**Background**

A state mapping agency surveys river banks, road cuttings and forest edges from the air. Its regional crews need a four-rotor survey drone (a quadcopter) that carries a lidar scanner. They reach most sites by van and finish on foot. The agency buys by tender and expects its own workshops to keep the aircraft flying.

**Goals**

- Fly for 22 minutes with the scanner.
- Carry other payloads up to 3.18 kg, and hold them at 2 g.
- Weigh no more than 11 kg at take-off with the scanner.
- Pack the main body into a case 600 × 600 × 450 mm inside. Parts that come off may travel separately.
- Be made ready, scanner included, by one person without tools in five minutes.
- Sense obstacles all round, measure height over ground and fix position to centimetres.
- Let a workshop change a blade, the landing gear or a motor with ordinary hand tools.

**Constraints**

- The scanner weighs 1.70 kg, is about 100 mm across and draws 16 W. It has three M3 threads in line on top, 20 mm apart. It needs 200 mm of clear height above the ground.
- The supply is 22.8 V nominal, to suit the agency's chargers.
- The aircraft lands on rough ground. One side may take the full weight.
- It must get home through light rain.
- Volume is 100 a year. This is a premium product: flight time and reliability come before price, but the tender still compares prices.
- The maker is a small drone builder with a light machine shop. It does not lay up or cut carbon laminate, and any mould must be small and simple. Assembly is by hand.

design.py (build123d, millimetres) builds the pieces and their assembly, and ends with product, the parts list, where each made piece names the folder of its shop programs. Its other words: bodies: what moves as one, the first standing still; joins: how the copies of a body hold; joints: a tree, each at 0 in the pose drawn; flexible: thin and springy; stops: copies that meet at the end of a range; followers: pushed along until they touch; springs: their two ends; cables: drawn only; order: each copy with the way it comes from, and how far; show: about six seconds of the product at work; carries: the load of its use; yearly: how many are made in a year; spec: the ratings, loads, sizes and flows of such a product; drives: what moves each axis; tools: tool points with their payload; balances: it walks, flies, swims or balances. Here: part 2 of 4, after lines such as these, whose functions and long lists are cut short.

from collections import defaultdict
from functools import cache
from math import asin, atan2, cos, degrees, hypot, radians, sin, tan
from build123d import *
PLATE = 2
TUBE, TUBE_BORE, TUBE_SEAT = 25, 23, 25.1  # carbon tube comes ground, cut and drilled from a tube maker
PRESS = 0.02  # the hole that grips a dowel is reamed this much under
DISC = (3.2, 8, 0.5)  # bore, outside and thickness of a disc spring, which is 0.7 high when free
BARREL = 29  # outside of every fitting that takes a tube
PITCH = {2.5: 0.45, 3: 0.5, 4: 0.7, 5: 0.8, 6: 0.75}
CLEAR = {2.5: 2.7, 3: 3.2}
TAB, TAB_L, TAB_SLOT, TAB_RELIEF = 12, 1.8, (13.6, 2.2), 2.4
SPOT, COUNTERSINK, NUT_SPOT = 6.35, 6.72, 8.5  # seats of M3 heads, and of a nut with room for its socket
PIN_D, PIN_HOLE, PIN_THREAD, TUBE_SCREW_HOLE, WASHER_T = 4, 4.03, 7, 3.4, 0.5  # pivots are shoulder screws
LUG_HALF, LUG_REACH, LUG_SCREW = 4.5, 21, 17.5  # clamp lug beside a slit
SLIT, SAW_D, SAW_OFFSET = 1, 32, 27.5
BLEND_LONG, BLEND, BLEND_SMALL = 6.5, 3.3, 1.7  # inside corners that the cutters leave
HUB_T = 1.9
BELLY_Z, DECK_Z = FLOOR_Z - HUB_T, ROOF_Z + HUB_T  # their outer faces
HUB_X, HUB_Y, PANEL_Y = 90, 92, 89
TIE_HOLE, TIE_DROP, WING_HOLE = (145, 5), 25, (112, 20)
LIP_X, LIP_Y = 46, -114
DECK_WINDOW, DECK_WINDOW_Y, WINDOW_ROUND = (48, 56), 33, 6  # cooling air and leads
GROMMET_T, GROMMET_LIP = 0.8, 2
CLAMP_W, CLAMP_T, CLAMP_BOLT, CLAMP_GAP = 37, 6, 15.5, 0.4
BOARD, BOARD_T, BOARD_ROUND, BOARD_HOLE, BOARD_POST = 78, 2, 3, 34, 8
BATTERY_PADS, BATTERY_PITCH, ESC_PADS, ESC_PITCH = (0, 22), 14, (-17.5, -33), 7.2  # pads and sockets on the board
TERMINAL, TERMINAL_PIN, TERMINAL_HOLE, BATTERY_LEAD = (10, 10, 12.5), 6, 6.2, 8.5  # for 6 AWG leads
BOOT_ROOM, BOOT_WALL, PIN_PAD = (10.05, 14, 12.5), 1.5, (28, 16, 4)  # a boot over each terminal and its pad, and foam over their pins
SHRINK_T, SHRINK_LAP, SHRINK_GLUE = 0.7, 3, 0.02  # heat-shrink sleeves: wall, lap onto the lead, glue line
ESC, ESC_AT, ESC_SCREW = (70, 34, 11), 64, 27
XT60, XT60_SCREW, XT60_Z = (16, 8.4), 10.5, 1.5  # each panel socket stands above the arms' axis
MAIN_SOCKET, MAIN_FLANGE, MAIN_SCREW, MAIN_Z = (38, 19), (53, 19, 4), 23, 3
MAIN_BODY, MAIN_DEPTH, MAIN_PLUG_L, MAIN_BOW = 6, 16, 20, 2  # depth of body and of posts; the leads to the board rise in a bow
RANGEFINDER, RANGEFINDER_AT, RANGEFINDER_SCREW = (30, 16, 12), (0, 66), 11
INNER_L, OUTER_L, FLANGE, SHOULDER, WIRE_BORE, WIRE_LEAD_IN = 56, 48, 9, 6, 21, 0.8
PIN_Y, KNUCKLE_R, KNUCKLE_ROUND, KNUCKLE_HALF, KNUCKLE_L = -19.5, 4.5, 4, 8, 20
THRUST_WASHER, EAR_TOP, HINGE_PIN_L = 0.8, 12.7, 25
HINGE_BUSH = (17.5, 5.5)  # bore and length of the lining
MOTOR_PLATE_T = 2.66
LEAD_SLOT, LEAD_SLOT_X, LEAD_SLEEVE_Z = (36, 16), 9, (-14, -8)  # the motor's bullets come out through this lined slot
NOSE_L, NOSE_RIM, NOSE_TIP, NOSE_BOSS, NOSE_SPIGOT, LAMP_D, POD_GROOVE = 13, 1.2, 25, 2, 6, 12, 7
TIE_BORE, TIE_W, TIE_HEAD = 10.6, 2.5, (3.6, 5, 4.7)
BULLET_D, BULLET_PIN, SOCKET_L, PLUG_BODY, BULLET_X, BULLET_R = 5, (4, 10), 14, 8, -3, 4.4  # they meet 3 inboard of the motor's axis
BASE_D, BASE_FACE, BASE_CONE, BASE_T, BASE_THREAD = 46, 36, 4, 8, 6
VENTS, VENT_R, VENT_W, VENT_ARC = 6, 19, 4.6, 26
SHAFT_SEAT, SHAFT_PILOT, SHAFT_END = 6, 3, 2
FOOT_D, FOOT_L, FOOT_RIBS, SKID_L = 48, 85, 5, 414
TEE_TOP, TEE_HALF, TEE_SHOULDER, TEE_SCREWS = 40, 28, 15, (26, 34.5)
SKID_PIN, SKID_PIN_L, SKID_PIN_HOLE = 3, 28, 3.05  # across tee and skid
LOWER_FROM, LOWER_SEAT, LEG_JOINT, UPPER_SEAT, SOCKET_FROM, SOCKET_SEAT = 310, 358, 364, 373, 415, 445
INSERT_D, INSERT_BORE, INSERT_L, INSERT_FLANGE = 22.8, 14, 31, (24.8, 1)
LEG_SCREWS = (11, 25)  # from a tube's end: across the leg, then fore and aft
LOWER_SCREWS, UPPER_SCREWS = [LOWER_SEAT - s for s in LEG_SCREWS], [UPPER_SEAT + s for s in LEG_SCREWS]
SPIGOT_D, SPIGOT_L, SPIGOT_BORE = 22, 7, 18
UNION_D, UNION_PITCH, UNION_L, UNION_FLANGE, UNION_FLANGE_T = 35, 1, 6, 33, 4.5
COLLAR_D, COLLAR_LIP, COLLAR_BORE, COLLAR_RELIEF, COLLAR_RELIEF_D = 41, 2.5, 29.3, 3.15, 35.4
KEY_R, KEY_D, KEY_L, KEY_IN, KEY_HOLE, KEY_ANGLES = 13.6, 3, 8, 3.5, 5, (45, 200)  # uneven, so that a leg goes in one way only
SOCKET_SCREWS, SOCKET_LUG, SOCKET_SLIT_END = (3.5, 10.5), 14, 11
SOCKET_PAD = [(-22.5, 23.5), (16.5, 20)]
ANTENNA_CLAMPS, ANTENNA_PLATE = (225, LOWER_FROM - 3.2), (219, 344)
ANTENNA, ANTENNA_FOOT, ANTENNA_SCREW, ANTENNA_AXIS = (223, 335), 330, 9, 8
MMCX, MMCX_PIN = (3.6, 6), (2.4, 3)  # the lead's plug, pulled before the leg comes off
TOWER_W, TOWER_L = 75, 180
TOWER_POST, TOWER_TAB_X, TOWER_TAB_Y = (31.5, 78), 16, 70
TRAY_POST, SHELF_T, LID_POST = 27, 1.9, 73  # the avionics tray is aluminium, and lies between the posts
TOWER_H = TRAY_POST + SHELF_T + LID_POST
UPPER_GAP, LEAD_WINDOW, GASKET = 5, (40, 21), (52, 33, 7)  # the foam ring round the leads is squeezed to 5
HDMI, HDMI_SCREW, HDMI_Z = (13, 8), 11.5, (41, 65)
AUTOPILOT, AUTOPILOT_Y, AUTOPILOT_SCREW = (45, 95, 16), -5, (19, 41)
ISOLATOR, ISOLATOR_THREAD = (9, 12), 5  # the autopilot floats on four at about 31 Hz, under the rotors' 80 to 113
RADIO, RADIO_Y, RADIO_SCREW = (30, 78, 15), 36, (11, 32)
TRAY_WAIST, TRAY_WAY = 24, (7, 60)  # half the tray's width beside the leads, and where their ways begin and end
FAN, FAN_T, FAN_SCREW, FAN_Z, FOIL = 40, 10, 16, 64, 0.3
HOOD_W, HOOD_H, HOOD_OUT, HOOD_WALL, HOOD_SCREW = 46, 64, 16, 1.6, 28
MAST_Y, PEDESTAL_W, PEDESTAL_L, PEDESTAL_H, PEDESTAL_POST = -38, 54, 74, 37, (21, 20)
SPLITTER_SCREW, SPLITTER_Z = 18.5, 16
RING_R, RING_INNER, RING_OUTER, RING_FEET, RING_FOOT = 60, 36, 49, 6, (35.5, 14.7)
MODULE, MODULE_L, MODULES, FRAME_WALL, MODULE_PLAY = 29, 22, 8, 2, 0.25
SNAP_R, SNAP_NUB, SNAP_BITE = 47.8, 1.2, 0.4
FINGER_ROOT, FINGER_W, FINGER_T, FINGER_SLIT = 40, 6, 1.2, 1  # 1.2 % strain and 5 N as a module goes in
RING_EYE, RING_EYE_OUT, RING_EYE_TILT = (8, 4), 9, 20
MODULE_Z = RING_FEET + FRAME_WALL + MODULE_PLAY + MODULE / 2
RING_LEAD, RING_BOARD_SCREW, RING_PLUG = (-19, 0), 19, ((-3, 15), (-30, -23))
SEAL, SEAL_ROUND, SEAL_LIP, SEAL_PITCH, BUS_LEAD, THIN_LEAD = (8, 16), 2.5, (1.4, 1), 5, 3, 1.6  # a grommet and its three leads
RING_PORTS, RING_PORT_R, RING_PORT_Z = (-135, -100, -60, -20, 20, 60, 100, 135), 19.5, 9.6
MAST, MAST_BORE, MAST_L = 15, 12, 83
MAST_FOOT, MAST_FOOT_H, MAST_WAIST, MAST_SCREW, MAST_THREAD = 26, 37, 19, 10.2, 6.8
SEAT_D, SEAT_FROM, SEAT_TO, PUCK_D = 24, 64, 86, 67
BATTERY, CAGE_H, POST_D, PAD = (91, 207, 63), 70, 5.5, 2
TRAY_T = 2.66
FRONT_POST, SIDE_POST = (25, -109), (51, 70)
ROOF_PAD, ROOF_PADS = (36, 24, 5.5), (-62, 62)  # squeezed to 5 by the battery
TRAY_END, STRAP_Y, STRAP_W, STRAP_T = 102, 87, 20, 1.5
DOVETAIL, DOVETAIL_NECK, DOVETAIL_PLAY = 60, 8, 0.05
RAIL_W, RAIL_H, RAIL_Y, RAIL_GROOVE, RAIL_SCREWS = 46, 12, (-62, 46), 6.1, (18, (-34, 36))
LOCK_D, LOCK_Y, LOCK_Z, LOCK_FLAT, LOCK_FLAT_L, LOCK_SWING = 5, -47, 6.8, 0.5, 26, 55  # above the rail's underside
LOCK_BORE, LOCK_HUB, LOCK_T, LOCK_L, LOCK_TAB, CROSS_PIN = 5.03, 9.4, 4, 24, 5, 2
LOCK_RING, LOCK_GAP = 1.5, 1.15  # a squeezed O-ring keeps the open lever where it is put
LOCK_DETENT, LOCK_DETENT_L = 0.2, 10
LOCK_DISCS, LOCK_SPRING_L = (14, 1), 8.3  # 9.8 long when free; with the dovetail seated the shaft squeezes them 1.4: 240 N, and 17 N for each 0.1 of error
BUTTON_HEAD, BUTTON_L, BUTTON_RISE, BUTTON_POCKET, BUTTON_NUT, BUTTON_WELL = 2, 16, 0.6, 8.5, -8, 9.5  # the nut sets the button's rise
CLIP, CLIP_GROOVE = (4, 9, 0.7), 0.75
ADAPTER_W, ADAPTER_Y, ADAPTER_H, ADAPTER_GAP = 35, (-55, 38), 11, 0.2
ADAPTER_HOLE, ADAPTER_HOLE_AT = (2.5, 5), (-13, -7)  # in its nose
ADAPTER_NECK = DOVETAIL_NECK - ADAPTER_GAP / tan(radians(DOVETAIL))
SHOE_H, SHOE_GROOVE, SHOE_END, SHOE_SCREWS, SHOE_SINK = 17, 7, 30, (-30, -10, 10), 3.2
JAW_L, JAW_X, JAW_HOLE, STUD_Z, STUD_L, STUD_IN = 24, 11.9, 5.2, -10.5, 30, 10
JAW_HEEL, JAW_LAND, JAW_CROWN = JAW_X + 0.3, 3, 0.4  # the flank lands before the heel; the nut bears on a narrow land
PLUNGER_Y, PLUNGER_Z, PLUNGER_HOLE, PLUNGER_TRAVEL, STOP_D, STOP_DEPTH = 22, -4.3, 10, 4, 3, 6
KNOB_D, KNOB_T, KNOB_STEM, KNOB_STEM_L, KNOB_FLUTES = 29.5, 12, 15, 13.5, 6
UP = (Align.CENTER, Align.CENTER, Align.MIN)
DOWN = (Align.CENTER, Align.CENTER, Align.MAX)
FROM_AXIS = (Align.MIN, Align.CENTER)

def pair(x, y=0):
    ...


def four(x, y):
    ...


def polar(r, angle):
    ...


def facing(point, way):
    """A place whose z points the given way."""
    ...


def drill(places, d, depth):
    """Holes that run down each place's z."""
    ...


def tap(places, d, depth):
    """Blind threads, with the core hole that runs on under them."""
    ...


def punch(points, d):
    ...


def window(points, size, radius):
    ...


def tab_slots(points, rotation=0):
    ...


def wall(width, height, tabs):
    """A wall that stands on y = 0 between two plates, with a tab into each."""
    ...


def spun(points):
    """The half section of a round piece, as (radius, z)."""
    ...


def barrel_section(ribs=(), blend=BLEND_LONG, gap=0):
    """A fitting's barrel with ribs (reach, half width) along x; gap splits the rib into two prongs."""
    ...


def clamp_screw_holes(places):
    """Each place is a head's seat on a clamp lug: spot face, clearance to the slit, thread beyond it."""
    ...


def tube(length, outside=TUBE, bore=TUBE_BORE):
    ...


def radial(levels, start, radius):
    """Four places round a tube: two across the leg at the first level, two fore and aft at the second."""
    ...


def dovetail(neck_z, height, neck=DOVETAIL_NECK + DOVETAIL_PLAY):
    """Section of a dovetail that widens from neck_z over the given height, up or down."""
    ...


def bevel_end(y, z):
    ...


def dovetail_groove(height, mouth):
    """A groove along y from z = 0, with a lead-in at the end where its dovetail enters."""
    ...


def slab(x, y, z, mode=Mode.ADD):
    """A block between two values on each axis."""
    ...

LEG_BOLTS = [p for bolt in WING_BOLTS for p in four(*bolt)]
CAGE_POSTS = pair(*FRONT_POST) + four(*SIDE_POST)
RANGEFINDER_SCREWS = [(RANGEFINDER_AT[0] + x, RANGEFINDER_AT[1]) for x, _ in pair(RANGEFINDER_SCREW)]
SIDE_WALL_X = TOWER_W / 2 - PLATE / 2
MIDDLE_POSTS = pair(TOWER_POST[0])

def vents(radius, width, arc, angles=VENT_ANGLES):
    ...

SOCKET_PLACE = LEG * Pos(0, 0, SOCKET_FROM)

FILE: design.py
SOCKET_BOLTS = [SOCKET_PLACE.inverse() * Pos(x, y, BELLY_Z) for x, y in LEG_BOLTS if x > 0]
SOCKET_CLAMP = [facing((-LUG_SCREW, -LUG_HALF, z), (0, -1, 0)) for z in SOCKET_SCREWS]
TEE_CLAMP = [facing((LUG_HALF, side * LUG_SCREW, z), (1, 0, 0)) for side in (-1, 1) for z in TEE_SCREWS]
TEE_PIN = facing((BARREL / 2, 0, 0), (1, 0, 0))
KEYS = [polar(KEY_R, a) for a in KEY_ANGLES]
SOCKET_THREAD = 10
LEG_STUB_FROM = UPPER_SEAT + INSERT_FLANGE[1]


@cache
def make_leg_socket():
    """Slanted pad and split barrel; the origin is the middle of its mouth."""
    seat = SOCKET_SEAT - SOCKET_FROM
    with BuildPart() as socket:
        extrude(barrel_section([(-LUG_REACH, LUG_HALF)]), seat, dir=(0, 0, 1))
        with BuildSketch(Plane.XY.offset(seat)) as pad:
            Polygon(*[(x, -y) for x, y in SOCKET_PAD], *reversed(SOCKET_PAD), align=None)
            fillet(pad.vertices(), 3)
        extrude(amount=BARREL)
        split(bisect_by=Plane(SOCKET_BOLTS[0]), keep=Keep.BOTTOM)
        with BuildSketch(Plane.XZ):
            with Locations((-BARREL / 2 - 0.5, (SOCKET_LUG + seat) / 2)):
                RectangleRounded(BARREL, seat - SOCKET_LUG, BLEND, align=(Align.MAX, Align.CENTER))
        extrude(amount=BARREL, both=True, mode=Mode.SUBTRACT)
        with BuildSketch(Plane.XZ):
            with Locations((-SAW_OFFSET, 0)):
                SlotCenterToCenter(2 * SOCKET_SLIT_END, SAW_D, rotation=90)
        extrude(amount=SLIT / 2, both=True, mode=Mode.SUBTRACT)
        drill([(0, 0, seat)], TUBE_SEAT, seat)
        Cone(TUBE_SEAT / 2 + 0.4, TUBE_SEAT / 2, 0.4, align=UP, mode=Mode.SUBTRACT)
        clamp_screw_holes(SOCKET_CLAMP)
        tap(SOCKET_BOLTS, 3, SOCKET_THREAD)
    return socket.part


@cache
def make_leg_stub():
    with BuildPart() as stub:
        tube(SOCKET_SEAT - LEG_STUB_FROM)
        drill(radial(UPPER_SCREWS, LEG_STUB_FROM, TUBE / 2), TUBE_SCREW_HOLE, 3)
    return stub.part


@cache
def make_leg_tube():
    with BuildPart() as leg:
        tube(LOWER_SEAT - INSERT_FLANGE[1] - BARREL / 2)
        drill(radial(LOWER_SCREWS, BARREL / 2, TUBE / 2), TUBE_SCREW_HOLE, 3)
    return leg.part


def leg_insert_section():
    r, flange = INSERT_D / 2, INSERT_FLANGE[0] / 2
    return [(INSERT_BORE / 2, 0), (flange, 0), (flange, INSERT_FLANGE[1]), (r, INSERT_FLANGE[1]), (r, INSERT_L - 0.6), (r - 0.6, INSERT_L), (INSERT_BORE / 2, INSERT_L)]


@cache
def make_leg_insert():
    """Gives the sleeve's four screws their thread. It stops on the tube's end, and the screws go in before its glue sets."""
    with BuildPart() as insert:
        revolve(spun(leg_insert_section()))
        drill(radial(LEG_SCREWS, 0, INSERT_D / 2), 3, INSERT_D / 2 - 3)
    return insert.part


@cache
def make_skid():
    with BuildPart() as skid:
        tube(SKID_L)
        drill([facing((TUBE / 2, 0, SKID_L / 2), (1, 0, 0))], SKID_PIN_HOLE, TUBE)
    return skid.part


def upper_sleeve_section():
    top, seat, r = SOCKET_FROM - LEG_JOINT - 0.3, UPPER_SEAT - LEG_JOINT, BARREL / 2
    return [(SPIGOT_D / 2 + 0.5, 0), (UNION_D / 2 - 0.7, 0), (UNION_D / 2, 0.7), (UNION_D / 2, UNION_L), (r, UNION_L), (r, top - 0.3), (r - 0.3, top), (TUBE_SEAT / 2 + 0.4, top),
            (TUBE_SEAT / 2, top - 0.4), (TUBE_SEAT / 2, seat), (SPIGOT_D / 2, seat), (SPIGOT_D / 2, 0.5)]


@cache
def make_upper_sleeve():
    """The threaded half of the leg's union; the origin is in the joint's face."""
    with BuildPart() as sleeve:
        revolve(spun(upper_sleeve_section()))
        drill(radial(UPPER_SCREWS, LEG_JOINT, BARREL / 2), TUBE_SCREW_HOLE, 4)
        drill([facing((x, y, 0), (0, 0, -1)) for x, y in KEYS], KEY_D + 0.1, KEY_HOLE)
    return sleeve.part


def lower_sleeve_section():
    end, seat, r, spigot = LOWER_FROM - LEG_JOINT, LOWER_SEAT - LEG_JOINT, BARREL / 2, SPIGOT_D / 2 - 0.04
    return [(SPIGOT_BORE / 2, SPIGOT_L), (spigot - 0.6, SPIGOT_L), (spigot, SPIGOT_L - 0.6), (spigot, 0), (UNION_FLANGE / 2, 0), (UNION_FLANGE / 2, -UNION_FLANGE_T),
            (r, -UNION_FLANGE_T), (r, end + 0.3), (r - 0.3, end), (TUBE_SEAT / 2 + 0.4, end), (TUBE_SEAT / 2, end + 0.4), (TUBE_SEAT / 2, seat), (SPIGOT_BORE / 2, seat)]


@cache
def make_lower_sleeve():
    with BuildPart() as sleeve:
        revolve(spun(lower_sleeve_section()))
        drill(radial(LOWER_SCREWS, LEG_JOINT, BARREL / 2), TUBE_SCREW_HOLE, 4)
        drill([(x, y, 0) for x, y in KEYS], KEY_D - PRESS, KEY_IN)
    return sleeve.part


def collar_section():
    low, r, relief = -UNION_FLANGE_T - COLLAR_LIP, COLLAR_D / 2, COLLAR_RELIEF_D / 2
    return [(COLLAR_BORE / 2, low), (r - 0.8, low), (r, low + 0.8), (r, UNION_L - 0.8), (r - 0.8, UNION_L), (UNION_D / 2, UNION_L), (UNION_D / 2, COLLAR_RELIEF - UNION_FLANGE_T),
            (relief, COLLAR_RELIEF - UNION_FLANGE_T), (relief, -UNION_FLANGE_T), (COLLAR_BORE / 2, -UNION_FLANGE_T)]


@cache
def make_leg_collar():
    with BuildPart() as collar:
        revolve(spun(collar_section()))
    return collar.part


@cache
def make_tee():
    """Slit from the top down to the skid's bore, so that four screws squeeze the leg tube. They don't grip the skid: that is bonded in with epoxy
    on 4300 mm2 (over 8 kN), and a cross pin centres it and bears 1.5 kN by itself. The screws are tightened before the glue sets."""
    r = BARREL / 2
    with BuildPart() as tee:
        with BuildSketch(Plane.XZ):
            Circle(r)
        extrude(amount=TEE_HALF, both=True)
        slab((-r, r), (-r, r), (0, TEE_SHOULDER))  # square shoulder
        extrude(Plane(origin=(0, 0, r), x_dir=(0, 1, 0), z_dir=(0, 0, 1)) * barrel_section([(-LUG_REACH, LUG_HALF), (LUG_REACH, LUG_HALF)], BLEND), TEE_TOP - r, dir=(0, 0, 1))
        extrude(Plane(origin=(0, 0, 0), x_dir=(0, 0, 1), z_dir=(0, 1, 0)) * barrel_section([(TEE_SHOULDER, 2 * LUG_HALF)]), LUG_REACH, both=True)
        drill([(0, 0, TEE_TOP)], TUBE_SEAT, TEE_TOP - r)
        drill([facing((0, TEE_HALF, 0), (0, 1, 0))], TUBE_SEAT, 2 * TEE_HALF)
        with Locations((0, 0, TEE_TOP), facing((0, TEE_HALF, 0), (0, 1, 0)), facing((0, -TEE_HALF, 0), (0, -1, 0))):
            Cone(TUBE_SEAT / 2, TUBE_SEAT / 2 + 0.4, 0.4, align=DOWN, mode=Mode.SUBTRACT)
        slab((-SLIT / 2, SLIT / 2), (-TEE_HALF, TEE_HALF), (0, TEE_TOP), Mode.SUBTRACT)
        clamp_screw_holes(TEE_CLAMP)
        drill([TEE_PIN], SKID_PIN - PRESS, BARREL)
    return tee.part


@cache
def make_foot():
    with BuildPart() as foot:
        with BuildSketch(Plane.XZ) as section:
            with Locations((TUBE / 2, 0)):
                Rectangle((FOOT_D - TUBE) / 2, FOOT_L, align=FROM_AXIS)
            fillet(section.vertices().group_by(Axis.X)[-1], 5)
            punch([(FOOT_D / 2 + 0.4, FOOT_L * (k / FOOT_RIBS - 0.5)) for k in range(1, FOOT_RIBS)], 3)
        revolve()
    return foot.part


@cache
def make_antenna_plate():
    """y runs up the leg."""
    with BuildPart() as plate:
        with BuildSketch():
            with Locations((0, sum(ANTENNA_PLATE) / 2)):
                RectangleRounded(CLAMP_W + 2, ANTENNA_PLATE[1] - ANTENNA_PLATE[0], 3)
            punch([p for y in ANTENNA_CLAMPS for p in pair(CLAMP_BOLT, y)] + pair(ANTENNA_SCREW, ANTENNA_FOOT), CLEAR[3])
            window([(0, sum(ANTENNA_CLAMPS) / 2)], (18, 60), 6)
        extrude(amount=PLATE)
    return plate.part


# ================================================================ tower, pedestal, ring and mast
PEDESTAL_WALL = ((PEDESTAL_W - PLATE) / 2, (PEDESTAL_L - PLATE) / 2)
PEDESTAL_TAB_Y = 22
MAST_SCREWS = [polar(MAST_SCREW, a) for a in (0, 120, 240)]
FAN_SCREWS = [(x, y + FAN_Z) for x, y in four(FAN_SCREW, FAN_SCREW)]
HOOD_SCREWS = pair(HOOD_SCREW, FAN_Z)
AUTOPILOT_SCREWS = [(x, y + AUTOPILOT_Y) for x, y in four(*AUTOPILOT_SCREW)]
RADIO_HOLES = [(x, y + RADIO_Y) for x, y in four(*RADIO_SCREW)]


def under_mast(points):
    return [(x, y + MAST_Y) for x, y in points]


def pedestal_slots(y):
    tab_slots([(0, y - PEDESTAL_WALL[1]), (0, y + PEDESTAL_WALL[1])])
    tab_slots([(x, y + v) for x, v in four(PEDESTAL_WALL[0], PEDESTAL_TAB_Y)], 90)


@cache
def make_tower_front():
    with BuildPart() as front:
        with BuildSketch():
            wall(TOWER_W - 2 * PLATE - 0.2, TOWER_H, (-TOWER_TAB_X, TOWER_TAB_X))
            window([(0, z) for z in HDMI_Z], (HDMI[0] + 0.4, HDMI[1] + 0.4), 2)
            punch([p for z in HDMI_Z for p in pair(HDMI_SCREW, z)], CLEAR[3])
        extrude(amount=PLATE)
    return front.part


@cache
def make_tower_back():
    with BuildPart() as back:
        with BuildSketch():
            wall(TOWER_W - 2 * PLATE - 0.2, TOWER_H, (-TOWER_TAB_X, TOWER_TAB_X))
            punch([(0, FAN_Z)], FAN - 3)
            punch(FAN_SCREWS + HOOD_SCREWS, CLEAR[3])
        extrude(amount=PLATE)
    return back.part


@cache
def make_fan_hood():
    """Keeps rain out of the fan, which draws its air from below; y is up and z outward."""
    half = HOOD_H / 2
    with BuildPart() as hood:
        with BuildSketch():
            RectangleRounded(2 * HOOD_SCREW + 10, HOOD_H, 0.6)
            punch(pair(HOOD_SCREW), CLEAR[3] + 0.2)
        extrude(amount=PLATE)
        for inset, mode in ((0, Mode.ADD), (HOOD_WALL, Mode.SUBTRACT)):
            top, out = half - 1.5 * inset, HOOD_OUT - inset
            with BuildSketch(Plane.YZ):
                Polygon((-half, 0), (top, 0), (top - out, out), (-half, out), align=None)
            extrude(amount=HOOD_W / 2 - inset, both=True, mode=mode)
    return hood.part


@cache
def make_tower_side():
    with BuildPart() as side:
        with BuildSketch():
            with Locations((0, TOWER_H / 2)):
                Rectangle(TOWER_L, TOWER_H)
            for x, y in pair(TOWER_TAB_Y / 2, 0) + pair(TOWER_TAB_Y + 10, TOWER_H):
                with Locations((x, y)):
                    Rectangle(TAB, 2 * TAB_L)
                    punch(pair((TAB + TAB_RELIEF) / 2), TAB_RELIEF)
        extrude(amount=PLATE)
    return side.part


def tower_plan():
    with BuildSketch() as plan:
        Rectangle(TOWER_W, 2 * HUB_Y)
        with Locations((0, HUB_Y - 11), (0, 11 - HUB_Y)):
            Rectangle(TOWER_W + 4, 22)
        fillet([v for v in plan.vertices() if abs(v.X) > TOWER_W / 2 + 1 and abs(v.Y) > HUB_Y - 1], 2)
        punch(four(*TOWER_POST), CLEAR[3])
    return plan.sketch


@cache
def make_tower_lid():
    with BuildPart() as lid:
        with BuildSketch():
            add(tower_plan())
            tab_slots(four(TOWER_TAB_X, PANEL_Y))
            tab_slots(four(SIDE_WALL_X, TOWER_TAB_Y + 10), 90)
            window([(0, MAST_Y)], LEAD_WINDOW, WINDOW_ROUND)
        extrude(amount=PLATE)
    return lid.part


@cache
def make_upper_deck():
    """Stands over the lid on four short spacers and carries the pedestal; a grommet closes its one window."""
    with BuildPart() as deck:
        with BuildSketch():
            add(tower_plan())
            pedestal_slots(MAST_Y)
            punch(under_mast(four(*PEDESTAL_POST)), CLEAR[3])
            window([(0, MAST_Y)], SEAL[::-1], SEAL_ROUND)
        extrude(amount=PLATE)
    return deck.part


@cache
def make_lead_gasket():
    with BuildPart() as gasket:
        with BuildSketch():
            RectangleRounded(*GASKET[:2], 2 * WINDOW_ROUND)
            window([(0, 0)], LEAD_WINDOW, WINDOW_ROUND)
        extrude(amount=GASKET[2])
    return gasket.part


@cache
def make_avionics_tray():
    """On six posts it first rings at about 400 Hz, over the blades' 227."""
    with BuildPart() as tray:
        with BuildSketch():
            RectangleRounded(TOWER_W - 2 * PLATE - 1.2, 2 * TOWER_POST[1] + 8, 3)
            window(four(2 * TRAY_WAIST, sum(TRAY_WAY) / 2), (2 * TRAY_WAIST, TRAY_WAY[1] - TRAY_WAY[0]), 4)
            window([(0, -66)], (40, 16), 4)
            punch(four(*TOWER_POST) + MIDDLE_POSTS + AUTOPILOT_SCREWS + RADIO_HOLES, CLEAR[3])
        extrude(amount=SHELF_T)
    return tray.part

@cache
def make_shield():
    """Copper foil on the inside of each tower side."""
    with BuildPart() as shield:
        with BuildSketch():
            RectangleRounded(TOWER_L - 8, TOWER_H - 6, 3)
        extrude(amount=FOIL)
    return shield.part


@cache
def make_pedestal_end():
    with BuildPart() as end:
        with BuildSketch():
            wall(PEDESTAL_W - 2 * PLATE - 0.2, PEDESTAL_H, (0,))
            punch(pair(SPLITTER_SCREW, SPLITTER_Z), CLEAR[2.5])
        extrude(amount=PLATE)
    return end.part


@cache
def make_pedestal_side():
    with BuildPart() as side:
        with BuildSketch():
            wall(PEDESTAL_L, PEDESTAL_H, (-PEDESTAL_TAB_Y, PEDESTAL_TAB_Y))
        extrude(amount=PLATE)
    return side.part


@cache
def make_pedestal_top():
    with BuildPart() as top:
        with BuildSketch() as plan:
            Rectangle(PEDESTAL_W + 4, PEDESTAL_L + 4)
            Rectangle(2 * RING_FOOT[0] + 8, 2 * RING_FOOT[1] + 8)
            fillet(plan.vertices(), 2.5)
            pedestal_slots(0)
            punch(four(*PEDESTAL_POST) + four(*RING_FOOT) + MAST_SCREWS + [(0, -RING_BOARD_SCREW), (0, RING_BOARD_SCREW)], CLEAR[3])
            window([RING_LEAD], SEAL, SEAL_ROUND)
        extrude(amount=PLATE)
    return top.part


@cache
def make_ring_carrier():
    """Eight frames on four feet, each foot with a slanting eye; a finger in each side of a frame snaps its nub into the module."""
    pocket = MODULE + 2 * MODULE_PLAY
    frame = pocket + 2 * FRAME_WALL
    faces = [Plane(origin=(0, 0, MODULE_Z), x_dir=(*polar(1, a + 90), 0), z_dir=(*polar(1, a), 0)) for a in range(0, 360, 360 // MODULES)]
    with BuildPart() as carrier:
        with BuildSketch(*[f.offset(RING_INNER) for f in faces]):
            RectangleRounded(frame, frame, 4.5)
        extrude(amount=RING_OUTER - RING_INNER)
        for z, apothem, height in ((RING_FEET, RING_INNER + 5, frame), (MODULE_Z - 9, RING_OUTER - 2, 2), (MODULE_Z + 7, RING_OUTER - 2, 2)):
            with BuildSketch(Plane.XY.offset(z)):
                RegularPolygon(apothem, MODULES, major_radius=False, rotation=180 / MODULES)
                RegularPolygon(RING_INNER, MODULES, major_radius=False, rotation=180 / MODULES, mode=Mode.SUBTRACT)
            extrude(amount=height)
        with Locations(*four(*RING_FOOT)):
            Cylinder(4, RING_FEET + 5, align=UP)
        with BuildSketch(*[Plane(Pos(x, y, RING_FEET - 2) * Rot(0, 0, degrees(atan2(y, x))) * Rot(0, RING_EYE_TILT, 0)) for x, y in four(*RING_FOOT)]):
            with Locations((RING_EYE_OUT / 2 + 1, 0)):
                SlotCenterToCenter(RING_EYE_OUT - 2, RING_EYE[0] - 0.5)
            punch([(RING_EYE_OUT - 0.5, 0)], RING_EYE[1])
        extrude(amount=FRAME_WALL)
        with BuildSketch(*[f.offset(RING_R - MODULE_L) for f in faces]):
            RectangleRounded(pocket, pocket, 3)
        extrude(amount=MODULE_L, mode=Mode.SUBTRACT)
        with BuildSketch(*[f.offset(RING_INNER - 1) for f in faces]):
            RectangleRounded(18, 12, 3)
        extrude(amount=5, mode=Mode.SUBTRACT)
        with Locations(*[Location(f) * Pos(x, 0, SNAP_R) * Rot(90, 0, 0) for f in faces for x, _ in pair(MODULE / 2 + SNAP_NUB - SNAP_BITE)]):
            Cylinder(SNAP_NUB, FINGER_W)
        with BuildSketch(*[f.offset(FINGER_ROOT) for f in faces]):
            with Locations(*pair(pocket / 2 + FRAME_WALL / 2)):
                Rectangle(FRAME_WALL + 0.2, FINGER_W + 2 * FINGER_SLIT)
            with Locations(*pair(pocket / 2 + FINGER_T - FRAME_WALL / 2)):
                Rectangle(FRAME_WALL, FINGER_W, mode=Mode.SUBTRACT)
        extrude(amount=RING_R - FINGER_ROOT, mode=Mode.SUBTRACT)
        drill([facing((x, y, 0), (0, 0, -1)) for x, y in four(*RING_FOOT)], 2.2, RING_FEET + 3)
    return carrier.part


def mast_foot_section():
    r, waist, bore = MAST_FOOT / 2, MAST_WAIST / 2, MAST / 2 + 0.05
    return [(bore, 0), (r, 0), (r, 9), (waist, 12.5), (waist, MAST_FOOT_H - 6.5), (r, MAST_FOOT_H - 3), (r, MAST_FOOT_H - 0.8), (r - 0.8, MAST_FOOT_H), (bore + 0.4, MAST_FOOT_H), (bore, MAST_FOOT_H - 0.4)]


@cache
def make_mast_foot():
    with BuildPart() as foot:
        revolve(spun(mast_foot_section()))
        tap([facing((x, y, 0), (0, 0, -1)) for x, y in MAST_SCREWS], 3, MAST_THREAD)
    return foot.part


@cache
def make_mast():
    with BuildPart() as mast:
        tube(MAST_L, MAST, MAST_BORE)
    return mast.part


@cache
def make_puck_seat():
    r, bore = SEAT_D / 2, MAST / 2 + 0.15
    with BuildPart() as seat:
        revolve(spun([(bore + 0.5, SEAT_FROM), (r, SEAT_FROM), (r, SEAT_TO - 3.5), (r + 2, SEAT_TO - 1.5), (r + 2, SEAT_TO), (0, SEAT_TO), (0, MAST_L), (bore, MAST_L), (bore, SEAT_FROM + 0.5)]))
        slab((-r - 3, -r + 2.8), (-2, 2), (SEAT_FROM, SEAT_TO), Mode.SUBTRACT)  # groove for the puck's lead
    return seat.part


# ================================================================ battery cage
RAIL_HOLES = [p for y in RAIL_SCREWS[1] for p in pair(RAIL_SCREWS[0], y)]
TRAY_SUNK = RAIL_HOLES + RANGEFINDER_SCREWS  # flush under the battery
TRAY_WINDOWS = [(pair(33), (14, 56)), ([(0, 0)], (20, 50)), ([(0, -84)], (32, 40)), ([(0, 88)], (56, 14))]  # clear of the ways from rail to posts


@cache
def make_battery_tray():
    with BuildPart() as tray:
        with BuildSketch() as plan:
            with Locations((0, (LIP_Y + TRAY_END) / 2)):
                Rectangle(BATTERY[0], TRAY_END - LIP_Y)
            with Locations((0, -SIDE_POST[1]), (0, SIDE_POST[1])):
                Rectangle(2 * SIDE_POST[0] + 8, 9)
            fillet(plan.vertices(), 2.5)
            punch(CAGE_POSTS, CLEAR[3])
            for points, size in TRAY_WINDOWS:
                window(points, size, 5)
        extrude(amount=TRAY_T)
        with Locations(*[(x, y, TRAY_T) for x, y in TRAY_SUNK]):
            CounterSinkHole(CLEAR[3] / 2, COUNTERSINK / 2, counter_sink_angle=90)
    return tray.part


@cache
def make_battery_pad():
    """This and the roof pads are cut from foam with a slick polyethylene skin: the pack slides with about 20 N."""
    with BuildPart() as pad:
        with BuildSketch():
            RectangleRounded(BATTERY[0] - 6, BATTERY[1] - 10, 5)
        extrude(amount=PAD)
    return pad.part


@cache
def make_roof_pad():
    """Presses the battery onto its pad, clear of the screws under the hub."""
    with BuildPart() as pad:
        with BuildSketch():
            RectangleRounded(*ROOF_PAD[:2], 4)
        extrude(amount=ROOF_PAD[2])
    return pad.part


# ================================================================ payload mount: x and y as in the aircraft
RAIL_STOP_Y, SHOE_STOP_Y = ADAPTER_Y[1] + STOP_D / 2, SHOE_END + STOP_D / 2
JAW_Y = ADAPTER_Y[0] + JAW_L / 2
RAIL_WINDOW, ADAPTER_WINDOW, WINDOW_Y = (12, 56), (10, 44), -2
LOCK_NOTCH = (4.9, 1.8)
LOCK_TAB_R = (LOCK_Z + LOCK_TAB / 2) / cos(radians(LOCK_SWING))
LOCK_FACE = RAIL_W / 2 + LOCK_GAP
LOCK_PIN = facing((*polar(LOCK_HUB / 2 + 2, -LOCK_SWING), -LOCK_T / 2), (*polar(1, -LOCK_SWING), 0))
SHAFT_PIN = facing((LOCK_D / 2, 0, -LOCK_FACE - LOCK_T / 2), (1, 0, 0))
ADAPTER_STOP = facing((0, SHOE_STOP_Y, 0.1 - ADAPTER_H - SHOE_GROOVE), (0, 0, -1))
ADAPTER_NOSE = facing((ADAPTER_HOLE_AT[0], ADAPTER_Y[0], ADAPTER_HOLE_AT[1]), (0, -1, 0))
STUD_DEPTH = 10.5
BUTTON_TOP = LOCK_Z - LOCK_D / 2 + LOCK_DETENT
BUTTON_FLOOR = BUTTON_TOP - BUTTON_HEAD - LOCK_SPRING_L
BUTTON_MOUTH, WELL_MOUTH = Pos(0, LOCK_Y, RAIL_GROOVE - 0.1), facing((0, LOCK_Y, ADAPTER_STOP.position.Z), (0, 0, -1))


@cache
def make_payload_rail():
    """The belly dovetail; z = 0 is its underside."""
    with BuildPart() as rail:
        with BuildSketch():
            with Locations((0, sum(RAIL_Y) / 2)):
                RectangleRounded(RAIL_W, RAIL_Y[1] - RAIL_Y[0], 3)
            window([(0, WINDOW_Y)], RAIL_WINDOW, 5)
            punch(RAIL_HOLES, 3)
            punch([(0, RAIL_STOP_Y)], STOP_D - PRESS)
        extrude(amount=RAIL_H)
        dovetail_groove(RAIL_GROOVE, RAIL_Y[0])
        drill([facing((RAIL_W / 2, LOCK_Y, LOCK_Z), (1, 0, 0))], LOCK_BORE, RAIL_W)
    return rail.part


@cache
def make_adapter():
    """A dovetail up into the rail and another down into the scanner's shoe; z = 0 is the rail's underside."""
    top, neck = RAIL_GROOVE - 0.1, -ADAPTER_H + ADAPTER_GAP
    with BuildPart() as adapter:
        slab((-ADAPTER_W / 2, ADAPTER_W / 2), (-100, 100), (neck, -ADAPTER_GAP))
        extrude(dovetail(-ADAPTER_GAP, top + ADAPTER_GAP, ADAPTER_NECK), 100, both=True)
        extrude(dovetail(neck, -SHOE_GROOVE - ADAPTER_GAP + 0.1, ADAPTER_NECK), 100, both=True)
        with BuildSketch():
            with Locations((0, sum(ADAPTER_Y) / 2)):
                RectangleRounded(ADAPTER_W, ADAPTER_Y[1] - ADAPTER_Y[0], 1.5)
            window([(0, WINDOW_Y)], ADAPTER_WINDOW, 4)
        extrude(amount=ADAPTER_W, both=True, mode=Mode.INTERSECT)
        slab((-ADAPTER_W, ADAPTER_W), (LOCK_Y - LOCK_NOTCH[0] / 2, LOCK_Y + LOCK_NOTCH[0] / 2), (top - LOCK_NOTCH[1], top), Mode.SUBTRACT)
        with BuildSketch(Plane.XY.offset(neck)):  # notch for the spring pin
            with Locations((ADAPTER_W / 2, PLUNGER_Y)):
                SlotOverall(ADAPTER_W - 13, 3.4)
        extrude(amount=-SHOE_H, mode=Mode.SUBTRACT)
        drill([ADAPTER_STOP], STOP_D - PRESS, STOP_DEPTH)
        drill([ADAPTER_STOP], STOP_D - 0.2, STOP_DEPTH + 0.6)
        drill([BUTTON_MOUTH], BUTTON_POCKET, top - BUTTON_FLOOR)
        drill([BUTTON_MOUTH], CLEAR[3], top - BUTTON_NUT)
        drill([WELL_MOUTH], BUTTON_WELL, BUTTON_NUT - WELL_MOUTH.position.Z)
        drill([ADAPTER_NOSE], *ADAPTER_HOLE)
        bevel_end(ADAPTER_Y[1], top)
        bevel_end(ADAPTER_Y[0], WELL_MOUTH.position.Z)
    return adapter.part


def lock_shaft_section():
    r, end, face, tip = LOCK_D / 2, -LOCK_FACE - LOCK_T - 1, RAIL_W / 2, RAIL_W / 2 + SHAFT_END
    return [(0, end), (r - 0.4, end), (r, end + 0.4), (r, face), (CLIP[0] / 2, face), (CLIP[0] / 2, face + CLIP_GROOVE), (r, face + CLIP_GROOVE), (r, tip - 0.4), (r - 0.4, tip), (0, tip)]


@cache
def make_lock_shaft():
    """Its round side lies in the adapter's notch and presses the sprung button, which seats the dovetail on both flanks and drops onto a small flat:
    it takes 12 N at the lever's tip, and 6 N of friction on top, to leave that. Turned over, the deep flat lets the adapter pass.."""
    with BuildPart() as shaft:
        revolve(spun(lock_shaft_section()))
        slab((LOCK_FLAT, LOCK_D), (-LOCK_D, LOCK_D), (-LOCK_FLAT_L / 2, LOCK_FLAT_L / 2), Mode.SUBTRACT)
        with Locations(Rot(0, 0, 2 * LOCK_SWING) * Pos(LOCK_D - LOCK_DETENT, 0, 0)):
            Box(LOCK_D, LOCK_D, LOCK_DETENT_L, mode=Mode.SUBTRACT)
        drill([SHAFT_PIN], CROSS_PIN, LOCK_D)
    return shaft.part


@cache
def make_lock_lever():
    """The arm runs along x; its thumb tab stops under the rail at both ends of the swing."""
    with BuildPart() as lever:
        with BuildSketch():
            Circle(LOCK_HUB / 2)
            with Locations((LOCK_L - 3, 0)):
                Circle(3)
            make_hull()
        extrude(amount=-LOCK_T)
        with Locations((LOCK_TAB_R, 0)):
            Cylinder(LOCK_TAB / 2, 5.5, align=UP)
        drill([(0, 0, 0)], LOCK_BORE, LOCK_T)
        drill([LOCK_PIN], CROSS_PIN - PRESS, LOCK_HUB + 3)
    return lever.part


@cache
def make_scanner_shoe():
    """z = 0 is its top."""
    with BuildPart() as shoe:
        slab((-ADAPTER_W / 2, ADAPTER_W / 2), (ADAPTER_Y[0], SHOE_END), (-SHOE_H, 0))
        chamfer(shoe.edges().filter_by(Axis.Z), 1)
        dovetail_groove(-SHOE_GROOVE, SHOE_END)
        slab((0, ADAPTER_W), (-100, JAW_Y + JAW_L / 2 + 0.2), (-SHOE_GROOVE, 0), Mode.SUBTRACT)
        slab((JAW_X, ADAPTER_W), (-100, JAW_Y + JAW_L / 2 + 0.2), (-SHOE_H, 0), Mode.SUBTRACT)
        drill([(0, y, -SHOE_GROOVE) for y in SHOE_SCREWS], SPOT, SHOE_SINK)
        drill([(0, y, 0) for y in SHOE_SCREWS], CLEAR[3], SHOE_H)
        tap([facing((JAW_X, JAW_Y, STUD_Z), (1, 0, 0))], 5, STUD_DEPTH)
        tap([facing((ADAPTER_W / 2, PLUNGER_Y, PLUNGER_Z), (1, 0, 0))], 6, PLUNGER_HOLE)
    return shoe.part


@cache
def make_shoe_jaw():
    """The nut presses its crowned back, and it rocks until flank and heel both bear; the flank takes about half of the pull."""
    slope = tan(radians(DOVETAIL))
    flank, heel = (DOVETAIL_NECK + SHOE_GROOVE / slope, -SHOE_GROOVE), (JAW_HEEL, 2 - SHOE_H)
    back, land = ADAPTER_W / 2, JAW_LAND / 2
    with BuildPart() as jaw:
        with BuildSketch(Plane.XZ):
            with BuildLine():
                Polyline(heel, (JAW_HEEL, -SHOE_H), (back - JAW_CROWN, -SHOE_H), (back, STUD_Z - land), (back, STUD_Z + land), (back - JAW_CROWN, 0),
                         (DOVETAIL_NECK + 0.4, 0), (DOVETAIL_NECK + 0.4, -0.4 * slope), flank)
                TangentArc(flank, heel, tangent=(1, -slope))
            make_face()
        extrude(amount=JAW_L / 2, both=True)
        drill([facing((ADAPTER_W / 2, 0, STUD_Z), (1, 0, 0))], JAW_HOLE, ADAPTER_W / 2)
    return jaw.part


KNOB_FLUTE = (KNOB_D / 2 + 3, 10)  # radius of the flutes' centres, their diameter
KNOB_THREAD = 17


def knob_section():
    r, stem, top = KNOB_D / 2, KNOB_STEM / 2, KNOB_STEM_L + KNOB_T
    return [(0, 0), (stem - 0.5, 0), (stem, 0.5), (stem, KNOB_STEM_L), (r - 1, KNOB_STEM_L), (r, KNOB_STEM_L + 1), (r, top - 1), (r - 1, top), (0, top)]


@cache
def make_scanner_nut():
    with BuildPart() as knob:
        revolve(spun(knob_section()))
        drill([(*polar(KNOB_FLUTE[0], k * 360 / KNOB_FLUTES), KNOB_STEM_L + KNOB_T) for k in range(KNOB_FLUTES)], KNOB_FLUTE[1], KNOB_T)
        tap([facing((0, 0, 0), (0, 0, -1))], 5, KNOB_THREAD)
    return knob.part


# ================================================================ standard parts
def shank(d, length):
    tip = 0.7 * PITCH[d]
    return [(0, -length), (d / 2 - tip, -length), (d / 2, tip - length), (d / 2, 0)]


def key_socket(top, flats, depth):
    with BuildSketch(Plane.XY.offset(top)) as socket:
        RegularPolygon(flats / 2, 6, major_radius=False)
    extrude(socket.sketch, -depth, mode=Mode.SUBTRACT)


@cache
def make_cap_screw(d, length):
    r, flats = {3: (2.75, 2.5)}[d]
    with BuildPart() as screw:
        revolve(spun([*shank(d, length), (r, 0), (r, 0.9 * d), (0.9 * r, d), (0, d)]))
        key_socket(d, flats, 0.55 * d)
    return screw.part


@cache
def make_button_screw(d, length):
    r, high, flats = {2.5: (2.35, 1.4, 1.5), 3: (2.85, 1.65, 2)}[d]
    with BuildPart() as screw:
        revolve(spun([*shank(d, length), (r, 0), (r, 0.15 * high), (0.9 * r, 0.4 * high), (0.45 * r, high), (0, high)]))
        key_socket(high, flats, 0.6 * high)
    return screw.part


@cache
def make_sunk_screw(length):
    with BuildPart() as screw:
        revolve(spun([*shank(3, length)[:-1], (1.5, 1.5 - COUNTERSINK / 2), (COUNTERSINK / 2, 0), (0, 0)]))
        key_socket(0, 2, 1.1)
    return screw.part


@cache
def make_shoulder_screw(length):
    """The shoulder's end lies on z = 0."""
    r = PIN_D / 2
    with BuildPart() as screw:
        revolve(spun([*shank(3, PIN_THREAD)[:-1], (1.5, -1.5), (1.1, -1.5), (1.1, 0), (r - 0.1, 0), (r, 0.1), (r, length), (3.5, length), (3.5, length + 2.7), (3.2, length + 3), (0, length + 3)]))
        key_socket(length + 3, 2, 1.5)
    return screw.part


@cache
def make_hex_bolt(length):
    with BuildPart() as bolt:
        revolve(spun([*shank(3, length), (0, 0)]))
        with BuildSketch():
            RegularPolygon(2.75, 6, major_radius=False)
        extrude(amount=BUTTON_HEAD)
    return bolt.part


@cache
def make_disc_pack(sets, nested, length):
    """Sets in series, each of nested discs, at their working length; the inner edges bear at both ends."""
    bore, rim, step = DISC[0] / 2, DISC[1] / 2, length / sets
    cone = step - nested * DISC[2]
    outer = [p for k in range(0, sets, 2) for p in ((bore + 0.4, k * step), (rim, k * step + cone), (rim, (k + 2) * step - cone))]
    inner = [p for k in range(sets - 1, 0, -2) for p in ((bore, k * step + cone), (rim - 0.4, k * step), (bore, k * step - cone))]
    with BuildPart() as pack:
        revolve(spun([(bore, 0), *outer, (bore + 0.4, length), (bore, length), *inner]))
    return pack.part


@cache
def make_hinge_bush():
    """Lines the way through a hinge socket with a full round lip."""
    with BuildPart() as bush:
        tube(HINGE_BUSH[1], WIRE_BORE - 0.1, HINGE_BUSH[0])
        fillet(bush.edges().filter_by(GeomType.CIRCLE).sort_by(SortBy.RADIUS)[:2], 1.5)
    return bush.part


@cache
def make_tapping_screw():
    with BuildPart() as screw:
        revolve(spun([(0, -9.5), (0.3, -9.5), (1.45, -7.2), (1.45, 0), (2.75, 0), (2.75, 1.3), (1.8, 2.3), (0, 2.4)]))
        with Locations((0, 0, 2.4), Pos(0, 0, 2.4) * Rot(0, 0, 90)):
            Box(2.8, 0.6, 1.4, align=DOWN, mode=Mode.SUBTRACT)
    return screw.part


@cache
def make_lock_nut(d):
    flats, hexagon, high = {3: (5.5, 2.4, 4), 4: (7, 3.2, 5)}[d]
    with BuildPart() as nut:
        with BuildSketch():
            RegularPolygon(flats / 2, 6, major_radius=False)
        extrude(amount=hexagon)
        with Locations((0, 0, hexagon)):
            Cone(0.47 * flats, 0.4 * flats, high - hexagon, align=UP)
        drill([(0, 0, high)], d, high)
    return nut.part


@cache
def make_washer(bore, outside, thickness):
    with BuildPart() as washer:
        tube(thickness, outside, bore)
    return washer.part


@cache
def make_wave_washer():
    """Squeezed into the room of a thrust washer."""
    bow = THRUST_WASHER - WASHER_T
    with BuildPart() as washer:
        with BuildSketch(Plane.XZ):
            with BuildLine():
                low, high = (ThreePointArc((-KNUCKLE_R, z + bow), (0, z), (KNUCKLE_R, z + bow)) for z in (0, WASHER_T))
                Line(low @ 0, high @ 0)
                Line(low @ 1, high @ 1)
            make_face()
        extrude(amount=2 * KNUCKLE_R, both=True)
        add(make_washer(4.3, 9, 2 * THRUST_WASHER), mode=Mode.INTERSECT)
    return washer.part


@cache
def make_flanged_bush(bore, outside, length, flange, thickness):
    """The flange stands on z = 0, the body hangs under it."""
    with BuildPart() as bush:
        revolve(spun([(bore / 2, -length), (outside / 2, -length), (outside / 2, 0), (flange / 2, 0), (flange / 2, thickness), (bore / 2, thickness)]))
    return bush.part


@cache
def make_o_ring():
    with BuildPart() as ring:
        Torus((LOCK_D + LOCK_RING) / 2, LOCK_RING / 2)
    return ring.part


@cache
def make_window_grommet():
    with BuildPart() as grommet:
        for z, height, lip in ((-GROMMET_T, GROMMET_T, GROMMET_LIP), (0, HUB_T, 0), (HUB_T, GROMMET_T, GROMMET_LIP)):
            with BuildSketch(Plane.XY.offset(z)):
                RectangleRounded(*[size + 2 * lip for size in DECK_WINDOW], WINDOW_ROUND + lip)
                window([(0, 0)], [size - 2 * GROMMET_T for size in DECK_WINDOW], WINDOW_ROUND - GROMMET_T)
            extrude(amount=height)
    return grommet.part


@cache
def make_lead_grommet():
    """Keeps rain from the autopilot: its lips grip the plate, and it hugs each of three leads, for which it is slit. Drawn as fitted."""
    lip, thick = SEAL_LIP
    with BuildPart() as grommet:
        for z, height, out in ((-thick, thick, lip), (0, PLATE, 0), (PLATE, thick, lip)):
            with BuildSketch(Plane.XY.offset(z)):
                RectangleRounded(*[size + 2 * out for size in SEAL], SEAL_ROUND + out)
                punch([(0, 0)], BUS_LEAD)
                punch([(0, -SEAL_PITCH), (0, SEAL_PITCH)], THIN_LEAD)
            extrude(amount=height)
    return grommet.part


@cache
def make_lead_sleeve():
    with BuildPart() as sleeve:
        with BuildSketch():
            SlotOverall(*[size - 0.1 for size in LEAD_SLOT])
            SlotOverall(*[size - 2 for size in LEAD_SLOT], mode=Mode.SUBTRACT)
        extrude(amount=LEAD_SLEEVE_Z[1] - LEAD_SLEEVE_Z[0])
    return sleeve.part


@cache
def make_shrink_sleeve(d, length, lead_d=0):
    """Shrunk onto a contact that stands on z = 0; given a lead's diameter, it closes down on that beyond the contact's end."""
    bore = d / 2 + SHRINK_GLUE
    with BuildPart() as sleeve:
        tube(length, 2 * (bore + SHRINK_T), 2 * bore)
        if lead_d:
            with Locations((0, 0, length)):
                tube(SHRINK_T + SHRINK_LAP, 2 * bore + SHRINK_T, lead_d)
    return sleeve.part


@cache
def make_isolator():
    """Gel between two metal ends: a stud above, a tapped hole below."""
    with BuildPart() as isolator:
        Cylinder(ISOLATOR[0] / 2, ISOLATOR[1], align=UP)
        Cylinder(1.5, ISOLATOR[1] + ISOLATOR_THREAD, align=UP)
        drill([facing((0, 0, 0), (0, 0, -1))], 3, ISOLATOR_THREAD)
    return isolator.part


@cache
def make_dowel(d, length):
    with BuildPart() as dowel:
        Cylinder(d / 2, length, align=UP)
        chamfer(dowel.edges().filter_by(GeomType.CIRCLE), 0.1 * d)
    return dowel.part


@cache
def make_stud(d, length):
    with BuildPart() as stud:
        Cylinder(d / 2, length, align=DOWN)
        chamfer(stud.edges().group_by(Axis.Z)[0], 0.12 * d)
    return stud.part


@cache
def make_standoff(length, stud=0):
    """Round aluminium standoff, M3 at both ends; with a stud, one end is male."""
    with BuildPart() as post:
        Cylinder(POST_D / 2, length, align=UP)
        drill([(0, 0, length)], 3, min(length, 9))
        if stud:
            Cylinder(1.5, stud, align=DOWN)
        elif length > 9:
            drill([facing((0, 0, 0), (0, 0, -1))], 3, 9)
    return post.part


@cache
def make_clip():
    with BuildPart() as clip:
        with BuildSketch():
            Circle(CLIP[1] / 2)
            Circle(CLIP[0] / 2, mode=Mode.SUBTRACT)
            Rectangle(CLIP[1], 0.83 * CLIP[0], align=FROM_AXIS, mode=Mode.SUBTRACT)
        extrude(amount=CLIP[2])
    return clip.part


@cache
def make_cable_tie():
    with BuildPart() as tie:
        with BuildSketch(Plane.YZ):
            with Locations((0, -TIE_DROP / 2)):
                RectangleRounded(2 * TIE_HOLE[1] + 1, TIE_DROP + 2, 1.3)
                RectangleRounded(2 * TIE_HOLE[1] - 1, TIE_DROP, 0.3, mode=Mode.SUBTRACT)
        extrude(amount=1.25, both=True)
        with Locations((0, TIE_HOLE[1] + 1.3, -HUB_T - 0.2)):
            Box(4.7, 3.6, 5, align=DOWN)
    return tie.part


@cache
def make_lead_tie():
    """Drawn tight round an arm's leads, with its head toward -x."""
    with BuildPart() as tie:
        with BuildSketch():
            Circle(TIE_BORE / 2 + 1)
            Circle(TIE_BORE / 2, mode=Mode.SUBTRACT)
        extrude(amount=TIE_W / 2, both=True)
        with Locations((-TIE_BORE / 2 - 0.3 - TIE_HEAD[0] / 2, 0, 0)):
            Box(*TIE_HEAD)
    return tie.part


@cache
def make_lead_bush():
    """Brings the motor's tails out through a vent of its base and on through the plate."""
    with BuildPart() as bush:
        with BuildSketch(Plane.XY.offset(-BASE_T)):
            add(vents(VENT_R, VENT_W - 0.04, VENT_ARC, [0]))
            add(vents(VENT_R, VENT_W - 1.2, VENT_ARC, [0]), mode=Mode.SUBTRACT)
        extrude(amount=BASE_T + MOTOR_PLATE_T + 1, dir=(0, 0, 1))
    return bush.part


PLUNGER_TIP = 11 - ADAPTER_W / 2 - PLUNGER_TRAVEL + 0.3


@cache
def make_plunger_body():
    with BuildPart() as body:
        Cylinder(3, 5, align=DOWN)
        with BuildSketch():
            RegularPolygon(4, 6, major_radius=False)
        extrude(amount=3)
        drill([(0, 0, 3)], 3.06, 8)
    return body.part


@cache
def make_plunger_pin():
    with BuildPart() as pin:
        revolve(spun([(0, PLUNGER_TIP), (1.2, PLUNGER_TIP), (1.5, PLUNGER_TIP + 0.3), (1.5, 3.2), (2.6, 3.2), (2.6, 5), (4, 6.5), (4, 8.5), (0, 9)]))
    return pin.part


# ================================================================ bought units
def cased(size, radius, mode=Mode.ADD, z=0):
    """A housing with rounded uprights that stands on z."""
    with BuildSketch(Plane.XY.offset(z)) as plan:
        RectangleRounded(size[0], size[1], radius)
    extrude(plan.sketch, size[2], mode=mode)


def threads_from_below(points, d, depth, z=0):
    drill([facing((x, y, z), (0, 0, -1)) for x, y in points], d, depth)


@cache
def make_speed_controller():
    with BuildPart() as esc:
        cased(ESC, 2)
        with Locations(*[(0, y, ESC[2]) for y in range(-14, 0, 4)]):
            Box(ESC[0], 2, 3, align=DOWN, mode=Mode.SUBTRACT)
        threads_from_below(pair(ESC_SCREW), 3, 6)
    return esc.part


def panel_socket(size, screw, d, depth):
    """Its flange lies behind the panel at z = 0; its mouth comes through the panel."""
    cased((2 * screw + 2 * d + 1, size[1], -4), 2)
    cased((*size, -depth), 1.2)
    cased((*size, PLATE + 0.6), 2)
    drill(pair(screw), d, 4)


@cache
def make_nose_socket():
    with BuildPart() as socket:
        panel_socket(XT60, XT60_SCREW, 2.5, 14)
        cased((XT60[0] - 2, XT60[1] - 2, -7), 1, Mode.SUBTRACT, PLATE + 0.6)
    return socket.part


@cache
def make_battery_socket():
    """The face of its flange lies on z = 0."""
    with BuildPart() as socket:
        cased((*MAIN_FLANGE[:2], -MAIN_FLANGE[2]), 2)
        cased((*MAIN_SOCKET, MAIN_BODY + PLATE + 0.6), 2, z=-MAIN_BODY)
        drill(pair(MAIN_SCREW), CLEAR[3], MAIN_FLANGE[2])
        with Locations(*pair(BATTERY_PITCH / 2)):
            Cylinder(TERMINAL[0] / 2, MAIN_DEPTH, align=DOWN)
        cased((MAIN_SOCKET[0] - 2, MAIN_SOCKET[1] - 2, -7), 1, Mode.SUBTRACT, PLATE + 0.6)
    return socket.part


@cache
def make_battery_terminal():
    """Stands on the board; its lead is soldered into the side toward +y."""
    with BuildPart() as terminal:
        cased(TERMINAL, 1)
        Cylinder(TERMINAL_PIN / 2, BOARD_T + 1, align=DOWN)
    return terminal.part


TERMINAL_LEAD_Z = 7.5


@cache
def make_terminal_boot():
    """Covers a terminal and its pad down to the board, and hugs the lead."""
    with BuildPart() as boot:
        cased((TERMINAL[0] + 2 * BOOT_WALL, BOOT_ROOM[1] + 2 * BOOT_WALL, BOOT_ROOM[2] + BOOT_WALL), 2)
        fillet(boot.edges().group_by(Axis.Z)[-1], 1)
        cased(BOOT_ROOM, 0.5, Mode.SUBTRACT)
        drill([facing((0, BOOT_ROOM[1], TERMINAL_LEAD_Z), (0, 1, 0))], BATTERY_LEAD, BOOT_ROOM[1])
    return boot.part


@cache
def make_arm_socket():
    """A bullet socket, soldered to a lead from the hub; its mouth lies on z = 0."""
    with BuildPart() as socket:
        Cylinder(BULLET_D / 2, SOCKET_L, align=DOWN)
        drill([(0, 0, 0)], BULLET_PIN[0], BULLET_PIN[1] + 0.5)
    return socket.part


@cache
def make_arm_plug():
    """A bullet plug, soldered to a motor's tail; its sprung pin is a little larger than the socket's bore."""
    with BuildPart() as plug:
        Cylinder(BULLET_PIN[0] / 2 + 0.02, BULLET_PIN[1], align=DOWN)
        chamfer(plug.edges().group_by(Axis.Z)[0], 0.6)
        Cylinder(BULLET_D / 2, PLUG_BODY, align=UP)
    return plug.part


PLUG_L = 14


@cache
def make_plug(size, length):
    with BuildPart() as plug:
        cased((size[0] - 1.96, size[1] - 1.96, -7), 1, z=PLATE + 0.6)  # a little tight in its socket
        cased((size[0] - 1, size[1] - 1, length), 2, z=PLATE + 0.6)
    return plug.part


@cache
def make_hdmi_socket():
    with BuildPart() as socket:
        panel_socket(HDMI, HDMI_SCREW, 3, 18)
        cased((6.6, 2.9, -6), 0.5, Mode.SUBTRACT, PLATE + 0.6)  # HDMI type D mouth
    return socket.part


@cache
def make_autopilot():
    with BuildPart() as unit:
        cased(AUTOPILOT, 3)
        cased((38, 38, 17), 3, z=AUTOPILOT[2])
        with Locations(*[(x, y, AUTOPILOT[2]) for x in (-13, 0, 13) for y in (-41, -33, -25, 25, 33, 41)]):
            Box(10, 4.4, 4, align=DOWN, mode=Mode.SUBTRACT)
        threads_from_below(four(*AUTOPILOT_SCREW), 3, 6)
    return unit.part

@cache
def make_radio():
    with BuildPart() as unit:
        cased((*RADIO[:2], -RADIO[2]), 2)
        with Locations(*[(x, 0, -RADIO[2]) for x in range(-10, 11, 4)]):
            Box(2, RADIO[1], 2, align=UP, mode=Mode.SUBTRACT)
        drill(four(*RADIO_SCREW), 3, 6)
    return unit.part


@cache
def make_fan():  # frame and rotor in one piece
    with BuildPart() as fan:
        cased((FAN, FAN, -FAN_T), 3)
        drill([(0, 0, 0)], FAN - 2, FAN_T)
        with Locations((0, 0, -FAN_T)):
            Box(FAN - 1, 2.5, 1.2, align=UP)
            Box(2.5, FAN - 1, 1.2, align=UP)
            Cylinder(10, FAN_T - 1, align=UP)
        with Locations(*[Rot(0, 0, k * 360 / 7) * Pos(13.7, 0, -5) * Rot(35, 0, 0) for k in range(7)]):
            Box(8.6, 9, 0.8)
        drill(four(FAN_SCREW, FAN_SCREW), 3.5, FAN_T)
    return fan.part


@cache
def make_rangefinder():
    with BuildPart() as unit:
        cased((*RANGEFINDER[:2], -RANGEFINDER[2]), 3)
        threads_from_below(pair(6), 9, 1.5, -RANGEFINDER[2])
        drill(pair(RANGEFINDER_SCREW), 3, 6)
    return unit.part


@cache
def make_splitter():
    with BuildPart() as unit:
        cased((2 * SPLITTER_SCREW + 6, 18, -5), 2)
        drill(pair(SPLITTER_SCREW), 2.5, 5)
    return unit.part


RING_NOTCH = (10, 24)


@cache
def make_ring_board():
    with BuildPart() as unit:
        with BuildSketch(Plane.XY.offset(4)):
            Circle(24)
            Circle(MAST_FOOT / 2 + 0.5, mode=Mode.SUBTRACT)
            with Locations((RING_LEAD[0] - 3, 0)):
                Rectangle(*RING_NOTCH, mode=Mode.SUBTRACT)
        extrude(amount=1.6)
        slab(RING_PLUG[0], (RING_PLUG[1][0], -MAST_FOOT / 2 - 2), (4, 5.6))
        slab(*RING_PLUG, (0.5, 4))  # its white service socket
        with Locations((0, -RING_BOARD_SCREW), (0, RING_BOARD_SCREW)):
            Cylinder(2.75, 4, align=UP)
        with Locations(*[Rot(0, 0, a) * Pos(RING_PORT_R, 0, RING_PORT_Z) for a in RING_PORTS]):
            Box(4, 9, 4, align=DOWN)
        threads_from_below([(0, -RING_BOARD_SCREW), (0, RING_BOARD_SCREW)], 3, 5)
    return unit.part


@cache
def make_range_module():
    """z runs outward from its back; four emitters stand round the receiver's lens."""
    emitters = four(8.4, 8.4)
    with BuildPart() as unit:
        cased((MODULE, MODULE, MODULE_L - 9), 3.5)
        with BuildSketch(Plane.XY.offset(MODULE_L - 9)) as face:
            Rectangle(MODULE - 4, MODULE - 4)
            with Locations(*emitters):
                Circle(MODULE / 2 - 8.6)
        extrude(amount=9)
        drill([(x, y, MODULE_L) for x, y in emitters], 9, 2.5)
        drill([(0, 0, MODULE_L)], 12, 3)
        with Locations(*[(x, y, MODULE_L - 4.5) for x, y in emitters], (0, 0, MODULE_L - 5)):
            Sphere(4.2)
        with Locations(*[Pos(x, 0, SNAP_R - RING_R + MODULE_L) * Rot(90, 0, 0) for x, _ in pair(MODULE / 2 + SNAP_NUB - SNAP_BITE)]):
            Cylinder(SNAP_NUB + 0.15, 7, mode=Mode.SUBTRACT)
    return unit.part


@cache
def make_puck():
    r = PUCK_D / 2
    with BuildPart() as unit:
        with BuildSketch(Plane.XZ):
            with BuildLine():
                Polyline((0, 14), (0, 0), (15, 0), (r - 0.5, 4), (r, 4.6), (r, 11.4), (r - 0.6, 12), (25, 12.4))
                ThreePointArc((25, 12.4), (13, 13.6), (0, 14))
            make_face()
        revolve()
    return unit.part


@cache
def make_lamp():
    with BuildPart() as unit:
        with BuildSketch(Plane.XZ):
            with BuildLine():
                Polyline((0, 7.5), (0, -14), (LAMP_D / 2, -14), (LAMP_D / 2, 0), (8.5, 0), (8.5, 1.5), (6.5, 2.5))
                ThreePointArc((6.5, 2.5), (4.2, 6), (0, 7.5))
            make_face()
        revolve()
    return unit.part


ANTENNA_PORT = facing((0, ANTENNA[1], ANTENNA_AXIS), (0, 1, 0))


@cache
def make_antenna():
    """y runs up the leg, z outward from its plate."""
    with BuildPart() as unit:
        with BuildSketch(Plane.XY.offset(5)):
            with Locations((0, sum(ANTENNA) / 2)):
                RectangleRounded(18, ANTENNA[1] - ANTENNA[0], 5)
        extrude(amount=6)
        fillet(unit.edges().group_by(Axis.Z)[-1], 2)
        slab((-ANTENNA_SCREW - 3.5, ANTENNA_SCREW + 3.5), (ANTENNA_FOOT - 4, ANTENNA_FOOT + 4), (0, 6))
        threads_from_below(pair(ANTENNA_SCREW, ANTENNA_FOOT), 3, 5)
        drill([ANTENNA_PORT], *MMCX_PIN)
    return unit.part
